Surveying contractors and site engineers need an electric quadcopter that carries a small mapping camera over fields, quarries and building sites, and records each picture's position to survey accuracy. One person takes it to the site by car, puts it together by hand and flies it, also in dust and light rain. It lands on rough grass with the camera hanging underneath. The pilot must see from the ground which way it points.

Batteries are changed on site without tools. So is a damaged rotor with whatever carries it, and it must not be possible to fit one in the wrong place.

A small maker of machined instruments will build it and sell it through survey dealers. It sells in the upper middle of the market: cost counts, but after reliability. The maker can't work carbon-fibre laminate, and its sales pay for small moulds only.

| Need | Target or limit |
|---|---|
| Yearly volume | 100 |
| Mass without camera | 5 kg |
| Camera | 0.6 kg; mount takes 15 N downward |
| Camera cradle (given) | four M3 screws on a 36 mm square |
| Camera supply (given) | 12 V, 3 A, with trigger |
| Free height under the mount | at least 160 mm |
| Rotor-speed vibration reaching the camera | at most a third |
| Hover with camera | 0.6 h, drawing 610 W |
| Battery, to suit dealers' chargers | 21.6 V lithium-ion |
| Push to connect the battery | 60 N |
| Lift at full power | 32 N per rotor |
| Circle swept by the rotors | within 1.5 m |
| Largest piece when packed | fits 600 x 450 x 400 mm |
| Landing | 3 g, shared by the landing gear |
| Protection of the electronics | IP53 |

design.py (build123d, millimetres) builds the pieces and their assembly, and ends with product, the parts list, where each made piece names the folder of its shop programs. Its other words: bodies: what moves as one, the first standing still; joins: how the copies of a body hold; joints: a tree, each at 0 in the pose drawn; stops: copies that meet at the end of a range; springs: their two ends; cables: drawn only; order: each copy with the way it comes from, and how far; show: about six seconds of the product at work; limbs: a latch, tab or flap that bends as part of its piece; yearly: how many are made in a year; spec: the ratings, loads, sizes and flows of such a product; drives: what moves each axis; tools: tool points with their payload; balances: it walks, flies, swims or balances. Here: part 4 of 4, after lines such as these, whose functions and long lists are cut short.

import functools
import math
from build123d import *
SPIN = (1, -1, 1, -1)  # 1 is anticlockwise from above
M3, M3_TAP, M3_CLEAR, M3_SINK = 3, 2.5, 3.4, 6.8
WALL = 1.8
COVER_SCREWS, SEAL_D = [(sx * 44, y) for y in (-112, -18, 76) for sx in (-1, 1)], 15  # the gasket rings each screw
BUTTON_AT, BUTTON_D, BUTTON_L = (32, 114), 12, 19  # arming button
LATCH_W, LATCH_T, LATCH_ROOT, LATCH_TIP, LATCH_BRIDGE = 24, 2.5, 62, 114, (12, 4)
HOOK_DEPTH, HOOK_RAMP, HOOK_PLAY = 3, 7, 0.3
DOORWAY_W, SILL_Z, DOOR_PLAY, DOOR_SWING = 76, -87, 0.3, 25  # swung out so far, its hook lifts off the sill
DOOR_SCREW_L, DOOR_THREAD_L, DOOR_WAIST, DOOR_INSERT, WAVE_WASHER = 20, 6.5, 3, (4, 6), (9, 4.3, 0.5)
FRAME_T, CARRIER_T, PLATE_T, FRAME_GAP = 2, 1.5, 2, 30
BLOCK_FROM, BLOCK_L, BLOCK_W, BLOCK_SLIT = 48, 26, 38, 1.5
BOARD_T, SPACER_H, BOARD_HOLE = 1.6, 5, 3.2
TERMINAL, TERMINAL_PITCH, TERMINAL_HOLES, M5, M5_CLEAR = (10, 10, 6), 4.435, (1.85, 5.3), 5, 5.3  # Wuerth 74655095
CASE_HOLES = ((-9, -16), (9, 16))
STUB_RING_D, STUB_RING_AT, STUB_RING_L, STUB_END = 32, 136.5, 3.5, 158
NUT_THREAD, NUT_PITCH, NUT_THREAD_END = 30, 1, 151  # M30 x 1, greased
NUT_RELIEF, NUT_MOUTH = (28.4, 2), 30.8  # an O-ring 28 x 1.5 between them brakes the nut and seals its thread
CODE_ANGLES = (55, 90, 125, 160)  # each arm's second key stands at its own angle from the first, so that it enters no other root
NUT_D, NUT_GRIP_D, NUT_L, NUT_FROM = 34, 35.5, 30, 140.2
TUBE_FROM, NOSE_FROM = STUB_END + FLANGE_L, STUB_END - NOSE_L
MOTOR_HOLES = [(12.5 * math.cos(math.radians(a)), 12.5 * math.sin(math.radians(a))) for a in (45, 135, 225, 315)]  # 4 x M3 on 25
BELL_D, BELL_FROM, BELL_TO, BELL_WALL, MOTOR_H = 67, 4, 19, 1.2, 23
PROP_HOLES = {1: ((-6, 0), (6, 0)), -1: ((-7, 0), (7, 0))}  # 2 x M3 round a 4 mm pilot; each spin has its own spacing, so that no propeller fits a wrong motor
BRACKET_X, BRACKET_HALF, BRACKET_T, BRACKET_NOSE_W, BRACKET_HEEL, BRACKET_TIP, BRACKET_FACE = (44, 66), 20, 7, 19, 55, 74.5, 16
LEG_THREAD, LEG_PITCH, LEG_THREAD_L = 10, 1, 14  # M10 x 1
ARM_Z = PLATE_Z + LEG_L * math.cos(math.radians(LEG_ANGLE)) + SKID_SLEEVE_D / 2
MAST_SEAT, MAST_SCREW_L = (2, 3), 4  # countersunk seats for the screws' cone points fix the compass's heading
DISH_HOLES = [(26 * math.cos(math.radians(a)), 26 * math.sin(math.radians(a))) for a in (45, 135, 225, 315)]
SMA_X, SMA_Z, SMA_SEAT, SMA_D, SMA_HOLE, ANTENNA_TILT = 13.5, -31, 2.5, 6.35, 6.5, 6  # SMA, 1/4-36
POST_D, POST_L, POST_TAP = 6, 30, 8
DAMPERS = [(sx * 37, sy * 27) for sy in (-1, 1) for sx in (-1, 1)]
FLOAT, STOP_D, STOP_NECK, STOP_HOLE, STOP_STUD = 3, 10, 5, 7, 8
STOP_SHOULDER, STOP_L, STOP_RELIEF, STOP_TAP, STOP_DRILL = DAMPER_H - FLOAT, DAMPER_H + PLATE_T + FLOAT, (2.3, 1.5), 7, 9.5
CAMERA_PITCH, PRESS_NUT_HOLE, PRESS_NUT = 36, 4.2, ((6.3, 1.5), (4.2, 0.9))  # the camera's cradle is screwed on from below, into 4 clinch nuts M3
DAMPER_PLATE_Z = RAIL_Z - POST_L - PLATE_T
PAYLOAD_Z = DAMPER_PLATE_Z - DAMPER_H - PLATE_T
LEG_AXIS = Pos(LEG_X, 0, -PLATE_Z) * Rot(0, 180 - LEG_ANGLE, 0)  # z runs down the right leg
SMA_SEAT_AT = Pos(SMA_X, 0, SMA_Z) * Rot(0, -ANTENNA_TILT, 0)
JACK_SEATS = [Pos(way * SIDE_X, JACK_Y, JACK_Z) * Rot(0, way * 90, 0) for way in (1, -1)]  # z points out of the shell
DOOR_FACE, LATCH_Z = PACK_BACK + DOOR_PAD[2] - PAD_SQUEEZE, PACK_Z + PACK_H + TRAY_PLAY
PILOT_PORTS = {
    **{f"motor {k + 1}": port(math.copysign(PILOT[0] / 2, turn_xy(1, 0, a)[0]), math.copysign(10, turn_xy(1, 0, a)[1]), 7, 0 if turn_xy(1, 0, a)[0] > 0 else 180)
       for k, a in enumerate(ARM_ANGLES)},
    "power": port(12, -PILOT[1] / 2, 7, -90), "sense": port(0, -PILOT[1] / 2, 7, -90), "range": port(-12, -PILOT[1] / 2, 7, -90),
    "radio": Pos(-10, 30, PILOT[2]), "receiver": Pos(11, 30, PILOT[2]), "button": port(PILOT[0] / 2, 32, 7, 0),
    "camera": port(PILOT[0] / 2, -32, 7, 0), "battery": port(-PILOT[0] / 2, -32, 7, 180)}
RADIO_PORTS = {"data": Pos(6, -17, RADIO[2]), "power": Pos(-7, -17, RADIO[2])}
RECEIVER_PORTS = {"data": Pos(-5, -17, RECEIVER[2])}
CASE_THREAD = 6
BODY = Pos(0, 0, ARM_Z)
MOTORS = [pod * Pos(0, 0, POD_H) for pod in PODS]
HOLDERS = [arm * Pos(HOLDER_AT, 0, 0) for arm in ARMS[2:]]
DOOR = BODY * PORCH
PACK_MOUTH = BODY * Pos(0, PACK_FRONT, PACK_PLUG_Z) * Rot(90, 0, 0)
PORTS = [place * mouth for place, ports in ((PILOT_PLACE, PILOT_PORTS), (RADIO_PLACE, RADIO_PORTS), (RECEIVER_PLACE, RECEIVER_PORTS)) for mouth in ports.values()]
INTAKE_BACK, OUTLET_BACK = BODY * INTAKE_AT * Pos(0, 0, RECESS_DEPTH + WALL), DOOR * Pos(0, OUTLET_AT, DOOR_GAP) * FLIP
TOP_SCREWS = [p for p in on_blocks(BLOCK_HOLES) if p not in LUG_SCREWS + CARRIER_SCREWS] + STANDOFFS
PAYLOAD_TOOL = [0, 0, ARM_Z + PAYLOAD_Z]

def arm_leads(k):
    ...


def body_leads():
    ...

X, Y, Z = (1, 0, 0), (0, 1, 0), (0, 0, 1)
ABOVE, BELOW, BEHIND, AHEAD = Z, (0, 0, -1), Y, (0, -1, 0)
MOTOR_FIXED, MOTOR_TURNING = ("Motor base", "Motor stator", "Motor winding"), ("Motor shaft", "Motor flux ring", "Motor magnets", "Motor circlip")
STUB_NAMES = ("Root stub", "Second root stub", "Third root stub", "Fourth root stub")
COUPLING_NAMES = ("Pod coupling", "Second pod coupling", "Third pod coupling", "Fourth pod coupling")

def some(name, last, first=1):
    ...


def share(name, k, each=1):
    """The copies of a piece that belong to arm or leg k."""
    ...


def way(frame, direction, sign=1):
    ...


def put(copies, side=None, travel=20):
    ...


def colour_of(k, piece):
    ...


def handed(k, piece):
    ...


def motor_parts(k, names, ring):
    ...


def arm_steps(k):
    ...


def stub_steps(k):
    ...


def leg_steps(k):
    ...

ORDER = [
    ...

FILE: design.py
    {"group": "upper plate", "steps": [
        put(["Upper plate-1"]), put(some("Board screw", 8, 5), BELOW, 25), put(some("Board spacer", 8, 5), ABOVE), put(["Gap pad-1"], ABOVE),
        put(["Plate grommet-1"], ABOVE), put(["Mast foot-1"], ABOVE), put(["Foot screw-4"], ABOVE), put(["Foot nut-1"], BELOW)]},
    put(["@upper plate"], ABOVE, 30), put(some("Frame screw", 11 + len(TOP_SCREWS), 12) + some("Foot screw", 3), ABOVE, 30),
    {"group": "upper body", "steps": [
        put(["Main shell-1"]), put(some("Shell insert", 6), ABOVE), put(some("Shell insert", 10, 7), BELOW), put(["Door insert-1"], way(DOOR, Z)), put(["Arming button-1"], ABOVE, 25),
        put(["Button nut-1"], BELOW, 90), put(["Mast grommet-1"], ABOVE)]},
    put(["@upper body"], ABOVE, 125), put(some("Lug screw", 4), ABOVE, 60),
    *[step for k in range(4) for step in stub_steps(k)],
    put(some("Clocking screw", 4), BELOW, 30), put(some("Pinch bolt", 8), BELOW, 50),
    {"group": "tray", "steps": [
        put(["Battery tray-1"]), put(some("Tray insert", 4), BELOW), put(some("Tray insert", 6, 5), AHEAD),
        {"group": "battery socket", "steps": [put(["Battery socket-1", *some("Socket contact", 2)]), put(some("Socket bush", 2), AHEAD), put(some("Socket washer", 2), AHEAD),
                                              put(some("Bush eyelet", 2), AHEAD)]},
        put(["@battery socket"], AHEAD), put(some("Battery socket screw", 2), AHEAD)]},
    put(["@tray"], BELOW, 40), put(some("Tray screw", 4), BELOW, 90),
    # Both boards and the carrier go in, and come out again, through the hatch: all their leads are plugged or screwed on from above
    {"group": "distribution", "steps": [put(["Distribution board-1"]), put(some("Power socket", 4) + some("Power terminal", 2), ABOVE)]},
    put(["@distribution"], ABOVE, 90), put(["Regulator board-1"], ABOVE, 60), put(some("Board nut", 8), ABOVE, 80),
    put(some("Power plug", 4), ABOVE),
    *[step for n in (1, 2) for step in ({"put": [f"Cable lug-{n}"], "path": [[0, 0, 8], [0, 14, 0], [0, 0, 90]]}, put([f"Terminal screw-{n}"], ABOVE, 80))],
    {"group": "avionics", "steps": [
        put(["Avionics carrier-1"]), put(["Radio-1", "Survey receiver-1"], ABOVE), put(some("Case screw", 4), BELOW),
        put(["Autopilot pad-1"], ABOVE), put(["Autopilot-1"], ABOVE), *[put([f"Lead plug-{k + 1}"], way(mouth, Z), 6) for k, mouth in enumerate(PORTS)]]},
    {"put": ["@avionics"], "path": [[0, 0, 15], [0, -20, 0], [0, 0, 50]]}, put(some("Carrier screw", 4), ABOVE, 60),
    # The head's leads are led round the plates' tails while the body is still open below
    put(["Mast-1"], ABOVE, 25), put(["Mast screw-1"], X, 10),
    {"group": "mast head", "steps": [put(["Antenna dish-1"]), put(["Antenna O-ring-1"], ABOVE), put(["Satellite antenna-1"], ABOVE), put(some("Dish screw", 4), BELOW)]},
    put(["@mast head"], ABOVE), put(["Mast screw-2"], X, 10), put(["Mast screw-3"], Y, 10), put(some("Coax plug", 3) + ["Compass plug-1"], ABOVE, 40),
    {"group": "lower body", "steps": [
        put(["Lower shell-1"]), put(["Intake filter-1"], way(INTAKE_BACK, Z), 10),
        *[step for k, seat in enumerate(JACK_SEATS) for step in (put([f"Shell jack-{k + 1}"], way(seat, Z, -1), 15), put([f"Jack nut-{k + 3}"], way(seat, Z), 15))]]},
    put(["@lower body"], BELOW, 85), put(some("Shell screw", 4), BELOW, 40),
    {"group": "belly", "steps": [put(["Belly block-1"]), put(["Range finder-1"], ABOVE)]},
    put(["@belly"], BELOW),
    *[step for k, posts in enumerate(((2, 4), (1, 3))) for step in (
        {"group": f"rail {k + 1}", "steps": [put([f"Payload rail-{k + 1}"]), put([f"Mount post-{n}" for n in posts], BELOW), put([f"Post screw-{n}" for n in posts], ABOVE)]},
        put([f"@rail {k + 1}"], BELOW))],
    put(some("Belly screw", 4), BELOW, 55),
    {"group": "damper plate", "steps": [
        put(["Damper plate-1"]), put(["Payload socket-1"], ABOVE), put(some("Payload socket screw", 2), ABOVE), put(some("Payload socket nut", 2), BELOW), put(some("Damper", 4), BELOW)]},
    put(["@damper plate"], BELOW), put(["Grommet-1"], BELOW), put(some("Stop pin", 4), BELOW, 30),
    {"group": "payload plate", "steps": [put(["Payload plate-1"]), put(some("Camera nut", 4), ABOVE)]},
    put(["@payload plate"], BELOW), put(some("Stop washer", 4), BELOW), put(some("Stop screw", 4), BELOW),
    *leg_steps(0), *leg_steps(1),
    *[step for k in range(4) for step in arm_steps(k)],
    *[put([f"Rod antenna-{k + 1}"], way(holder * SMA_SEAT_AT, Z, -1)) for k, holder in enumerate(HOLDERS)],
    *[put([f"Coax coupling-{k + 1}"], way(seat, Z), 8) for k, seat in enumerate(JACK_SEATS)],
    put(["Cover gasket-1"], ABOVE), put(["Top cover-1"], ABOVE, 30), put(some("Cover screw", len(COVER_SCREWS)), ABOVE, 30),
    put([handed(k, "propeller") for k in range(4)], ABOVE), put(some("Propeller cap", 4), ABOVE), put(some("Propeller screw", 8), ABOVE),
    put(["Battery-1"], BEHIND, 260),
    {"group": "door", "steps": [
        put(["Battery door-1"]), put(["Door insert-2"], way(DOOR, Z)), {"put": ["Outlet filter-1"], "path": [way(DOOR, Z, -5), way(BODY, Y, -30)]},
        put(["Door gasket-1"], way(DOOR, Z, -1), 40), put(["Door pad-1"], AHEAD)]},
    {"group": "door screw", "steps": [put(["Door screw-1"]), put(["Door washer-1"], way(DOOR, Z, -1), 25)]},
    {"put": ["@door"], "turn": {"at": list((DOOR * Pos(0, 3, 1)).position), "axis": way(DOOR, X), "angle": DOOR_SWING}, "path": [way(DOOR * Rot(DOOR_SWING, 0, 0), Y, 60)]},
    put(["@door screw"], way(DOOR, Z), 25),
]


# ---------------------------------------------------------------- product

NYLON, ALUMINIUM, STRONG_ALUMINIUM, LAMINATE = "PA12", "aluminium 6061-T6", "aluminium 7075-T6", "phenolic laminate"
GREY, DARK, BLACK, CARBON = "#b9b9bd paint", "#2a2a2c plastic", "#1c1c1e anodised aluminium", "#232325 plastic"
MOTOR = "brushless outrunner motor 6007, 320 rpm/V, 24 V 600 W, with N42SH magnets, two 696 bearings and three bare leads, its bell tapped to order for one hand of propeller"
XT120 = "XT120 anti-spark blind-mate socket, 2 x 120 A and 2 data pins"
ARM_CONNECTOR = "keyed round connector {}, 2 x 30 A and 2 signal pins"
TORQUE_PER_AMP = 60 / (2 * math.pi * 320)


def made(name, material, finish, folder=None, **more):
    return {name: {"folder": folder or name.lower().replace(" ", "_"), "material": material, "finish": finish, **more}}


def bought(name, what, finish, material, grams, **more):
    return {name: {"bought": what, "finish": finish, "material": material, "grams": grams, **more}}


def thread(male, d, pitch, z0, z1, at=(0, 0)):
    return {"male": male, "d": d, "pitch": pitch, "from": [*at, z0], "to": [*at, z1]}


def tapped(points, z0, z1):
    return [thread(False, M3, 0.5, z0, z1, at) for at in points]


STANDARD = {
    "ISO7380 M3x4": ["Tube screw", "Pod screw"], "ISO7380 M3x6": ["Clocking screw", "Case screw", "Stop screw", "Lens screw"],
    "ISO7380 M3x8": ["Frame screw", "Carrier screw", "Post screw", "Payload socket screw", "Light screw"],
    "ISO7380 M3x10": ["Lug screw"], "ISO7380 M3x12": ["Tray screw", "Battery socket screw", "Foot screw"], "ISO7380 M5x8": ["Terminal screw"],
    "ISO7380 M3x16": ["Board screw", "Holder screw", "Tee screw"], "ISO4762 M3x8": ["Shell screw", "Cover screw", "Dish screw"],
    "ISO4762 M3x10": ["Collar screw"], "ISO4762 M3x12": ["Propeller screw"], "ISO4762 M3x16": ["Belly screw", "Bracket screw"], "ISO4762 M3x18": ["Clamp screw"],
    "ISO4762 M3x25": ["Pinch bolt"], "ISO10642 M3x8": ["Motor screw"], "CLINCH M3": ["Camera nut"], "DIN137 M4": ["Door washer"],
    "ISO10511 M3": ["Board nut", "Payload socket nut", "Holder nut", "Tee nut", "Clamp nut", "Foot nut"], "ISO2338 3x8": ["Key pin"], "ISO2338 3x6": ["Code pin", "Socket pin"],
    "INSERT M3x6": ["Shell insert", "Tray insert"], "INSERT M4x6": ["Door insert"],
    "ORING 9x1.5": ["Antenna O-ring"], "ORING 13x2": ["Leg O-ring"], "ORING 18x1.5": ["O-ring"], "ORING 28x1.5": ["Nut O-ring"]}
BRIGHT = ("Clamp screw", "Clamp nut", "Tube screw", "Dish screw", "Stop screw", "Lens screw")

STUB_THREAD = thread(True, NUT_THREAD, NUT_PITCH, STUB_RING_AT + STUB_RING_L + NUT_RELIEF[1] - BLOCK_FROM, NUT_THREAD_END - BLOCK_FROM)

product = {
    "name": "Survey quadcopter",
    "yearly": 100,
    "pieces": {
        **made("Main shell", NYLON, GREY), **made("Lower shell", NYLON, GREY), **made("Top cover", NYLON, GREY), **made("Battery door", NYLON, GREY),
        **made("Belly block", NYLON, DARK), **made("Battery tray", NYLON, DARK), **made("Skid tee", NYLON, DARK), **made("Antenna holder", NYLON, DARK),
        **made("Lower plate", ALUMINIUM, BLACK), **made("Upper plate", ALUMINIUM, BLACK), **made("Payload rail", LAMINATE, CARBON),
        **made("Damper plate", LAMINATE, CARBON), **made("Payload plate", ALUMINIUM, BLACK), **made("Avionics carrier", ALUMINIUM, BLACK),
        **made("Arm tube", STRONG_ALUMINIUM, BLACK), **made("Leg tube", STRONG_ALUMINIUM, BLACK), **made("Skid tube", STRONG_ALUMINIUM, BLACK),
        **made("Root block", ALUMINIUM, BLACK), **made("Pod", ALUMINIUM, BLACK), **made("Arm spigot", ALUMINIUM, BLACK),
        **{name: entry for stub in STUB_NAMES for name, entry in made(stub, STRONG_ALUMINIUM, "aluminium", threads=[STUB_THREAD]).items()},
        **made("Collar nut", ALUMINIUM, BLACK, threads=[thread(False, NUT_THREAD, NUT_PITCH, NUT_RELIEF[1], TUBE_FROM - NUT_FROM - 2.5)]),
        **made("Leg bracket", ALUMINIUM, BLACK, threads=[{"male": False, "d": LEG_THREAD, "pitch": LEG_PITCH, "from": list((LEG_AXIS * Pos(0, 0, BRACKET_FACE)).position), "to": list(LEG_AXIS.position)}]),
        **made("Leg socket", STRONG_ALUMINIUM, BLACK, threads=[thread(True, LEG_THREAD, LEG_PITCH, -LEG_THREAD_L, -2)]),
        **made("Leg collar", ALUMINIUM, "aluminium"), **made("Propeller cap", ALUMINIUM, BLACK),
        **made("Mast foot", ALUMINIUM, BLACK), **made("Mast", ALUMINIUM, BLACK), **made("Antenna dish", ALUMINIUM, BLACK),
        **made("Mount post", ALUMINIUM, BLACK, threads=tapped([(0, 0)], 0, POST_TAP) + tapped([(0, 0)], POST_L, POST_L - POST_TAP)),
        **made("Stop pin", "stainless steel 303", "stainless steel", threads=[thread(True, M3, 0.5, STOP_RELIEF[1], STOP_STUD)] + tapped([(0, 0)], -STOP_L, STOP_TAP - STOP_L)),
        **made("Red lens", "PC", "#ff8a8a plastic", "lens"), **made("Green lens", "PC", "#8af5c8 plastic", "lens"),
        **made("Skid sleeve", "foam", "black foam"), **made("Cover gasket", "foam", "black foam"), **made("Lens gasket", "foam", "black foam"),
        **made("Autopilot pad", "foam", "grey foam"), **made("Door pad", "foam", "black foam"), **made("Door gasket", "foam", "black foam"),
        **made("Stub gasket", "foam", "black foam"), **made("Controller pad", "foam", "grey foam"), **made("Coupling sleeve", "foam", "black foam"),
        **made("Intake filter", "fabric", "black fabric"), **made("Outlet filter", "fabric", "black fabric"),
        **made("Distribution board", "FR4", "green"), **made("Regulator board", "FR4", "green"),
        **made("Red light board", "FR4", "white"), **made("Green light board", "FR4", "white"),
        **{name: {"bought": size, **({"finish": "stainless steel"} if name in BRIGHT else {})} for size, names in STANDARD.items() for name in names},
        **bought("Motor base", MOTOR, BLACK, "aluminium", 22, threads=tapped(MOTOR_HOLES, 0, 5.5)),
        **bought("Motor stator", MOTOR, "steel", "electrical steel", 52), **bought("Motor winding", MOTOR, "copper", "copper", 32),
        **bought("Anticlockwise motor bell", MOTOR, BLACK, "aluminium", 15, threads=tapped(PROP_HOLES[1], MOTOR_H, MOTOR_H - 6)),
        **bought("Clockwise motor bell", MOTOR, BLACK, "aluminium", 15, threads=tapped(PROP_HOLES[-1], MOTOR_H, MOTOR_H - 6)),
        **bought("Motor shaft", MOTOR, "stainless steel", "stainless steel 420", 5.7), **bought("Motor flux ring", MOTOR, "#1c1c1e paint", "mild steel", 30),
        **bought("Motor magnets", MOTOR, "nickel", "neodymium", 14), **bought("Motor circlip", MOTOR, "blackened steel", "spring steel", 0.2),
        **bought("Bearing outer ring", MOTOR, "steel", "bearing steel", 2.6), **bought("Bearing inner ring", MOTOR, "steel", "bearing steel", 1.2),
        **bought("Anticlockwise propeller", "balanced carbon propeller 500 x 150 mm, CCW, screw holes 12 mm apart", CARBON, "carbon fibre", 36),
        **bought("Clockwise propeller", "balanced carbon propeller 500 x 150 mm, CW, screw holes 14 mm apart", CARBON, "carbon fibre", 36),
        **bought("Speed controller", "field-oriented brushless speed controller 6S 25 V 40 A, current limit set to 25 A, with solder lands and 12 V light output", "#303a55 plastic", "FR4", 14),
        **bought("Thermal pad", "tacky thermal pad 1 mm", "#7fa5c9 rubber", "silicone", 1.5), **bought("Lead seal", "neutral-cure sealant", "black rubber", "silicone", 0.4),
        **bought("Gap pad", "soft, tacky thermal gap pad 5.5 mm, 3 W/mK", "#7fa5c9 rubber", "silicone", 10),
        **bought("Battery", "lithium-ion battery pack 6S4P 21700, 21.6 V 20 Ah, 120 A, with fuse, protection board, thermistor, balance socket and XT120 plug", "#2850a0 plastic", "lithium-ion cells", 1780),
        **bought("Battery socket", XT120, "#e0b020 plastic", "PA6", 7), **bought("Socket contact", XT120, "gold", "brass", 2.5),
        **bought("Autopilot", "flight controller with gyroscopes, accelerometers, barometer and a separate failsafe processor, 5 V 2.5 W", "#d86a1e plastic", "aluminium", 58),
        **bought("Radio", "5.8 GHz control and telemetry radio, 7 to 30 V 5 W, cooled through its base", "aluminium", "aluminium", 38, threads=tapped(CASE_HOLES, 0, CASE_THREAD)),
        **bought("Survey receiver", "two-band RTK satellite receiver, 5 V 1 W", "#404044 paint", "aluminium", 28, threads=tapped(CASE_HOLES, 0, CASE_THREAD)),
        **bought("Satellite antenna", "two-band satellite antenna with compass and two plugged leads, 5 V", "black plastic", "ASA", 52, threads=tapped(DISH_HOLES, 0, CASE_THREAD)),
        **bought("Rod antenna", "5.8 GHz rod antenna, SMA", "black plastic", "TPU", 14, threads=[thread(False, SMA_D, 0.706, 0, -6)]),
        **bought("Antenna jack", "SMA right-angle bulkhead jack", "gold", "brass", 4, threads=[thread(True, SMA_D, 0.706, SMA_SEAT, -7.5)]),
        **bought("Jack nut", "SMA nut 1/4-36", "gold", "brass", 0.4, threads=[thread(False, SMA_D, 0.706, 0, 2)]),
        **bought("Shell jack", "SMA bulkhead jack", "gold", "brass", 2.5, threads=[thread(True, SMA_D, 0.706, -WALL, 9)]),
        **bought("Coax coupling", "SMA plug with knurled nut and boot", "black plastic", "brass", 3, threads=[thread(False, SMA_D, 0.706, 0, 5)]),
        **bought("Coax plug", "MMCX plug", "gold", "brass", 0.6), **bought("Compass plug", "keyed round miniature plug, 4 pins", "black plastic", "PA6", 0.4),
        **bought("Range finder", "laser range finder module, 5 V 0.4 W", "black plastic", "PC", 4),
        **bought("Payload socket", "payload panel socket, 12 V 3 A with trigger", "nickel", "zinc", 5),
        **bought("Arming button", "sealed push button switch M12, 24 V 2 A, IP67", "#c0281e plastic", "PA6", 4, threads=[thread(True, BUTTON_D, 0.75, 0, -13)]),
        **bought("Button nut", "panel nut M12 x 0.75", "nickel", "brass", 1, threads=[thread(False, BUTTON_D, 0.75, 0, 2)]),
        **bought("Arm socket", ARM_CONNECTOR.format("socket"), "black plastic", "PA6", 6), **bought("Arm plug", ARM_CONNECTOR.format("plug"), "black plastic", "PA6", 4),
        **{name: entry for coupling, code in zip(COUPLING_NAMES, CODE_ANGLES) for name, entry in bought(
            coupling, ARM_CONNECTOR.format("pair with a latch, in line") + f", second key at {code} degrees", "black plastic", "PA6", 5).items()},
        **bought("Power socket", "XT30UPB board socket, 30 A", "#e0b020 plastic", "PA6", 0.9), **bought("Power plug", "XT30 plug with angled cap, 30 A", "#e0b020 plastic", "PA6", 1.2),
        **bought("Power terminal", "board terminal M5, Wuerth 74655095", "nickel", "brass", 4, threads=[thread(False, M5, 0.8, 0, TERMINAL[2])]),
        **bought("Cable lug", "insulated ring lug M5 for 10 AWG", "nickel", "copper", 2),
        **bought("Socket bush", "mounting grommet 4 x 8", "black rubber", "silicone", 0.3), **bought("Bush eyelet", "flanged eyelet 3.2 x 4 x 5", "brass", "brass", 0.3),
        **bought("Socket washer", "large washer ISO 7093 M4", "stainless steel", "stainless steel", 0.8),
        **bought("Lead plug", "JST GH plug", "white plastic", "PA6", 0.2),
        **bought("Damper", "gimbal damper ball 17 mm, 3 N/mm", "black rubber", "silicone", 2), **bought("Grommet", "split grommet 5 x 12", "black rubber", "rubber", 0.3),
        **bought("Mast grommet", "EPDM sealing grommet for 16 mm in a 20 mm hole", "black rubber", "rubber", 1.5),
        **bought("Plate grommet", "grommet 7.5 x 10", "black rubber", "rubber", 0.4),
        **bought("Standoff", "hexagon standoff M3 x 30, tapped", "#b02020 paint", "aluminium", 1.6, threads=tapped([(0, 0)], 0, FRAME_GAP)),
        **bought("Board spacer", "hexagon spacer M3 x 5, tapped", "nickel", "brass", 0.8, threads=tapped([(0, 0)], 0, SPACER_H)),
        **bought("Stop washer", "large washer ISO 7093 M3", "stainless steel", "stainless steel", 0.35),
        **bought("Door screw", "captive knurled thumb screw M4 x 20 with waisted shank", "stainless steel", "stainless steel", 8,
                 threads=[thread(True, 4, 0.7, DOOR_THREAD_L - DOOR_SCREW_L, -DOOR_SCREW_L)]),
        **bought("Mast screw", "set screw with cone point ISO 4027 M3 x 4", "stainless steel", "stainless steel", 0.15, threads=[thread(True, M3, 0.5, M3 / 2, MAST_SCREW_L + 0.375)]),
    },
    "bodies": {
        "frame": ["Lower plate-1"],
        **{f"rotor {k + 1}": [handed(k, "motor bell")] + motor_parts(k, MOTOR_TURNING, "inner") + [handed(k, "propeller"), f"Propeller cap-{k + 1}"] + share("Propeller screw", k, 2) for k in range(4)},
        "payload": ["Payload plate-1", *some("Camera nut", 4)],
    },
    "joins": [
        # The inserts are knurled and set with heat, the plate flows into the clinch nuts' undercuts, the lead plugs latch, and the thermal pads only cling
        *[[insert_, "Main shell-1", "press"] for insert_ in some("Shell insert", 10) + ["Door insert-1"]],
        *[[insert_, "Battery tray-1", "press"] for insert_ in some("Tray insert", 6)],
        ["Door insert-2", "Battery door-1", "press"], ["Battery-1", "Battery tray-1", "snap"],
        ["Intake filter-1", "Lower shell-1", "glue"], ["Outlet filter-1", "Battery door-1", "glue"], ["Door gasket-1", "Battery door-1", "glue"],
        *[[nut, "Payload plate-1", "press"] for nut in some("Camera nut", 4)],
        *[[part, "Distribution board-1", "solder"] for part in some("Power socket", 4) + some("Power terminal", 2)],
        ["Coax plug-1", "Radio-1", "press"], ["Coax plug-2", "Radio-1", "press"], ["Coax plug-3", "Survey receiver-1", "press"], ["Compass plug-1", "Survey receiver-1", "press"],
        *[join for n, stub in enumerate(STUB_NAMES, 1) for join in (
            [f"{stub}-1", f"Root block-{n}", "clamp"], [f"Arm socket-{n}", f"{stub}-1", "glue"], [f"Socket pin-{n}", f"{stub}-1", "press"])],
        ["Autopilot pad-1", "Avionics carrier-1", "glue"], ["Autopilot-1", "Autopilot pad-1", "glue"], ["Door pad-1", "Battery door-1", "glue"],
        ["Range finder-1", "Belly block-1", "glue"], ["Mast grommet-1", "Main shell-1", "press"], ["Mast-1", "Mast foot-1", "glue"], ["Gap pad-1", "Upper plate-1", "glue"],
        *[[f"Lead plug-{k + 1}", unit, "press"] for k, unit in enumerate(["Autopilot-1"] * len(PILOT_PORTS) + ["Radio-1"] * len(RADIO_PORTS) + ["Survey receiver-1"] * len(RECEIVER_PORTS))],
        *[[f"{a}-{n}", f"{b}-{n}", how] for n in (1, 2, 3, 4) for a, b, how in (
            ("Arm plug", "Arm spigot", "glue"), ("Key pin", "Arm spigot", "press"), ("Code pin", "Arm spigot", "press"), ("Power plug", "Power socket", "press"),
            ("Coupling sleeve", "Arm tube", "press"),
            ("Arm tube", "Arm spigot", "glue"), ("Arm tube", "Pod", "clamp"), ("Thermal pad", "Pod", "glue"), ("Speed controller", "Thermal pad", "glue"),
            ("Lead seal", "Pod", "glue"))],
        *[[f"Controller pad-{k + 1}", colour_of(k, "light board"), "glue"] for k in range(4)],
        *[[f"{coupling}-1", f"Coupling sleeve-{n}", "press"] for n, coupling in enumerate(COUPLING_NAMES, 1)],
        *[[f"Antenna holder-{n}", f"Arm tube-{n + 2}", "clamp"] for n in (1, 2)],
        *[[f"{a}-{n}", f"{b}-{n}", "clamp"] for n in (1, 2) for a, b in (("Leg collar", "Leg socket"), ("Leg tube", "Leg socket"), ("Leg tube", "Skid tee"), ("Skid tube", "Skid tee"))],
        *[[sleeve, f"Skid tube-{k + 1}", "press"] for k in (0, 1) for sleeve in share("Skid sleeve", k, 2)],
    ],
    "joints": [
        *[{"name": f"rotor {k + 1}", "type": "hinge", "on": "frame", "moves": f"rotor {k + 1}", "at": list(MOTORS[k].position), "axis": [0, 0, 1]} for k in range(4)],
        # The dampers also give 1 mm to each side, until the plate meets the stop pins
        {"name": "payload float", "type": "slide", "on": "frame", "moves": "payload", "at": PAYLOAD_TOOL, "axis": [0, 0, 1], "range": [-FLOAT, FLOAT]},
    ],
    "stops": [{"joint": "payload float", "at": FLOAT, "between": ["Payload plate-1", "Stop pin-1"]},
              {"joint": "payload float", "at": -FLOAT, "between": ["Payload plate-1", "Stop washer-1"]}],
    "limbs": [{"name": "battery latch", "of": "Battery tray-1", "box": [[-LATCH_W, LATCH_ROOT + 1, LATCH_Z - 2 * HOOK_DEPTH], [LATCH_W, LATCH_TIP + 1, LATCH_Z + 2 * LATCH_T]],
               "at": [0, LATCH_ROOT + 1, ARM_Z + LATCH_Z + LATCH_T / 2], "axis": [1, 0, 0], "range": [0, 4.5]}],
    "springs": [{"copy": f"Damper-{k + 1}", "from": ["frame", [x, y, ARM_Z + DAMPER_PLATE_Z]], "to": ["payload", [x, y, ARM_Z + PAYLOAD_Z + PLATE_T]]} for k, (x, y) in enumerate(DAMPERS)],
    # Direct drive: 15 A for good, and 25 A at the peak, where each controller's current limit holds it. A propeller takes 12 A at 3,330 rpm in hover
    # and reaches the limit at 4,800 rpm, which is full power; only an unloaded rotor runs up to the governor's 6,000 rpm.
    "drives": [{"joint": f"rotor {n}", "by": [f"Motor stator-{n}", f"Motor magnets-{n}"], "rated": round(15 * TORQUE_PER_AMP, 2), "peak": round(25 * TORQUE_PER_AMP, 2),
                "speed": 6000 * 6, "brake": False} for n in (1, 2, 3, 4)],
    "tools": [{"on": "Payload plate-1", "at": PAYLOAD_TOOL, "payload_kg": 0.6}],
    "balances": True,
    # Rails
    #   21.6 V, 31 A in hover; at the four current limits 85 A, or 100 A from a spent pack: 120 A battery and socket, 10 AWG pair, distribution board
    #     with its shunts. An arm takes 25 A at most through its 30 A plugs, and a motor 460 W of its 600.
    #   21.6 V 3.2 A, through the distribution board's 8 A fuse: the regulator board, on which each branch has a fuse and a kind of socket of its own:
    #     21.6 V, 1 A fuse: radio.  12 V 3 A, 3 A fuse: payload socket.
    #     5 V 2 A, 1.5 A fuse: autopilot, and through it the survey receiver, satellite antenna and range finder.
    #   12 V 0.1 A: each speed controller's light output; the light board under it.
    # Motors: each has a 40 A speed controller in its pod, reached by a 16 AWG pair and a signal pair through the arm's plug and the pod's coupling,
    #   and three soldered 16 AWG phase leads. They have no brakes and no encoders: the controllers brake electrically and read the phase voltages.
    # Sensors: voltage and current sense, the pack's data pair (cell voltages and temperature) and the range finder to the autopilot; a coaxial and a
    #   compass lead down the mast to the receiver; the camera's trigger and its answer between autopilot and payload socket.
    # Stop: the rotors are started and stopped from the transmitter, at a distance. The arming button is the safety switch, pressed while they stand.
    #   Either, or a hung main processor, makes the failsafe processor cut the motor signals, without which the controllers stop.
    #   Drawing the battery out parts its plug and isolates everything.
    "cables": body_leads() + [each for k in range(4) for each in arm_leads(k)],
    "order": ORDER,
    "show": [
        {"light": True, "seconds": 0.5},
        {"move": {f"rotor {k + 1}": 360 * SPIN[k] for k in range(4)}, "seconds": 1.5},
        {"move": {**{f"rotor {k + 1}": 1800 * SPIN[k] for k in range(4)}, "payload float": -2.5}, "seconds": 2, "steady": True},
        {"move": {**{f"rotor {k + 1}": 3600 * SPIN[k] for k in range(4)}, "payload float": 0}, "seconds": 2, "steady": True},
    ],
    # IP53: the body is vented from below through filter cloth and drained, its seam is a lapped lip, and the boards are varnished;
    # cover, door, arm roots, leg necks and mast have gaskets, O-rings or a grommet
    "spec": {"grams": 5000, "volts": 21.6, "watts": 610, "ip": 53, "run_hours": 0.6, "mates": [["Payload plate-1", f"holes {CAMERA_PITCH}"]],
             "loads": [*[{"on": f"Motor base-{k + 1}", "newtons": 32, "way": [0, 0, 1], "at": list(MOTORS[k].position)} for k in range(4)],
                       {"on": "Payload plate-1", "newtons": 15, "way": [0, 0, -1], "at": PAYLOAD_TOOL},
                       {"on": "Battery socket-1", "newtons": 60, "way": [0, -1, 0], "at": list(PACK_MOUTH.position)}]},
}
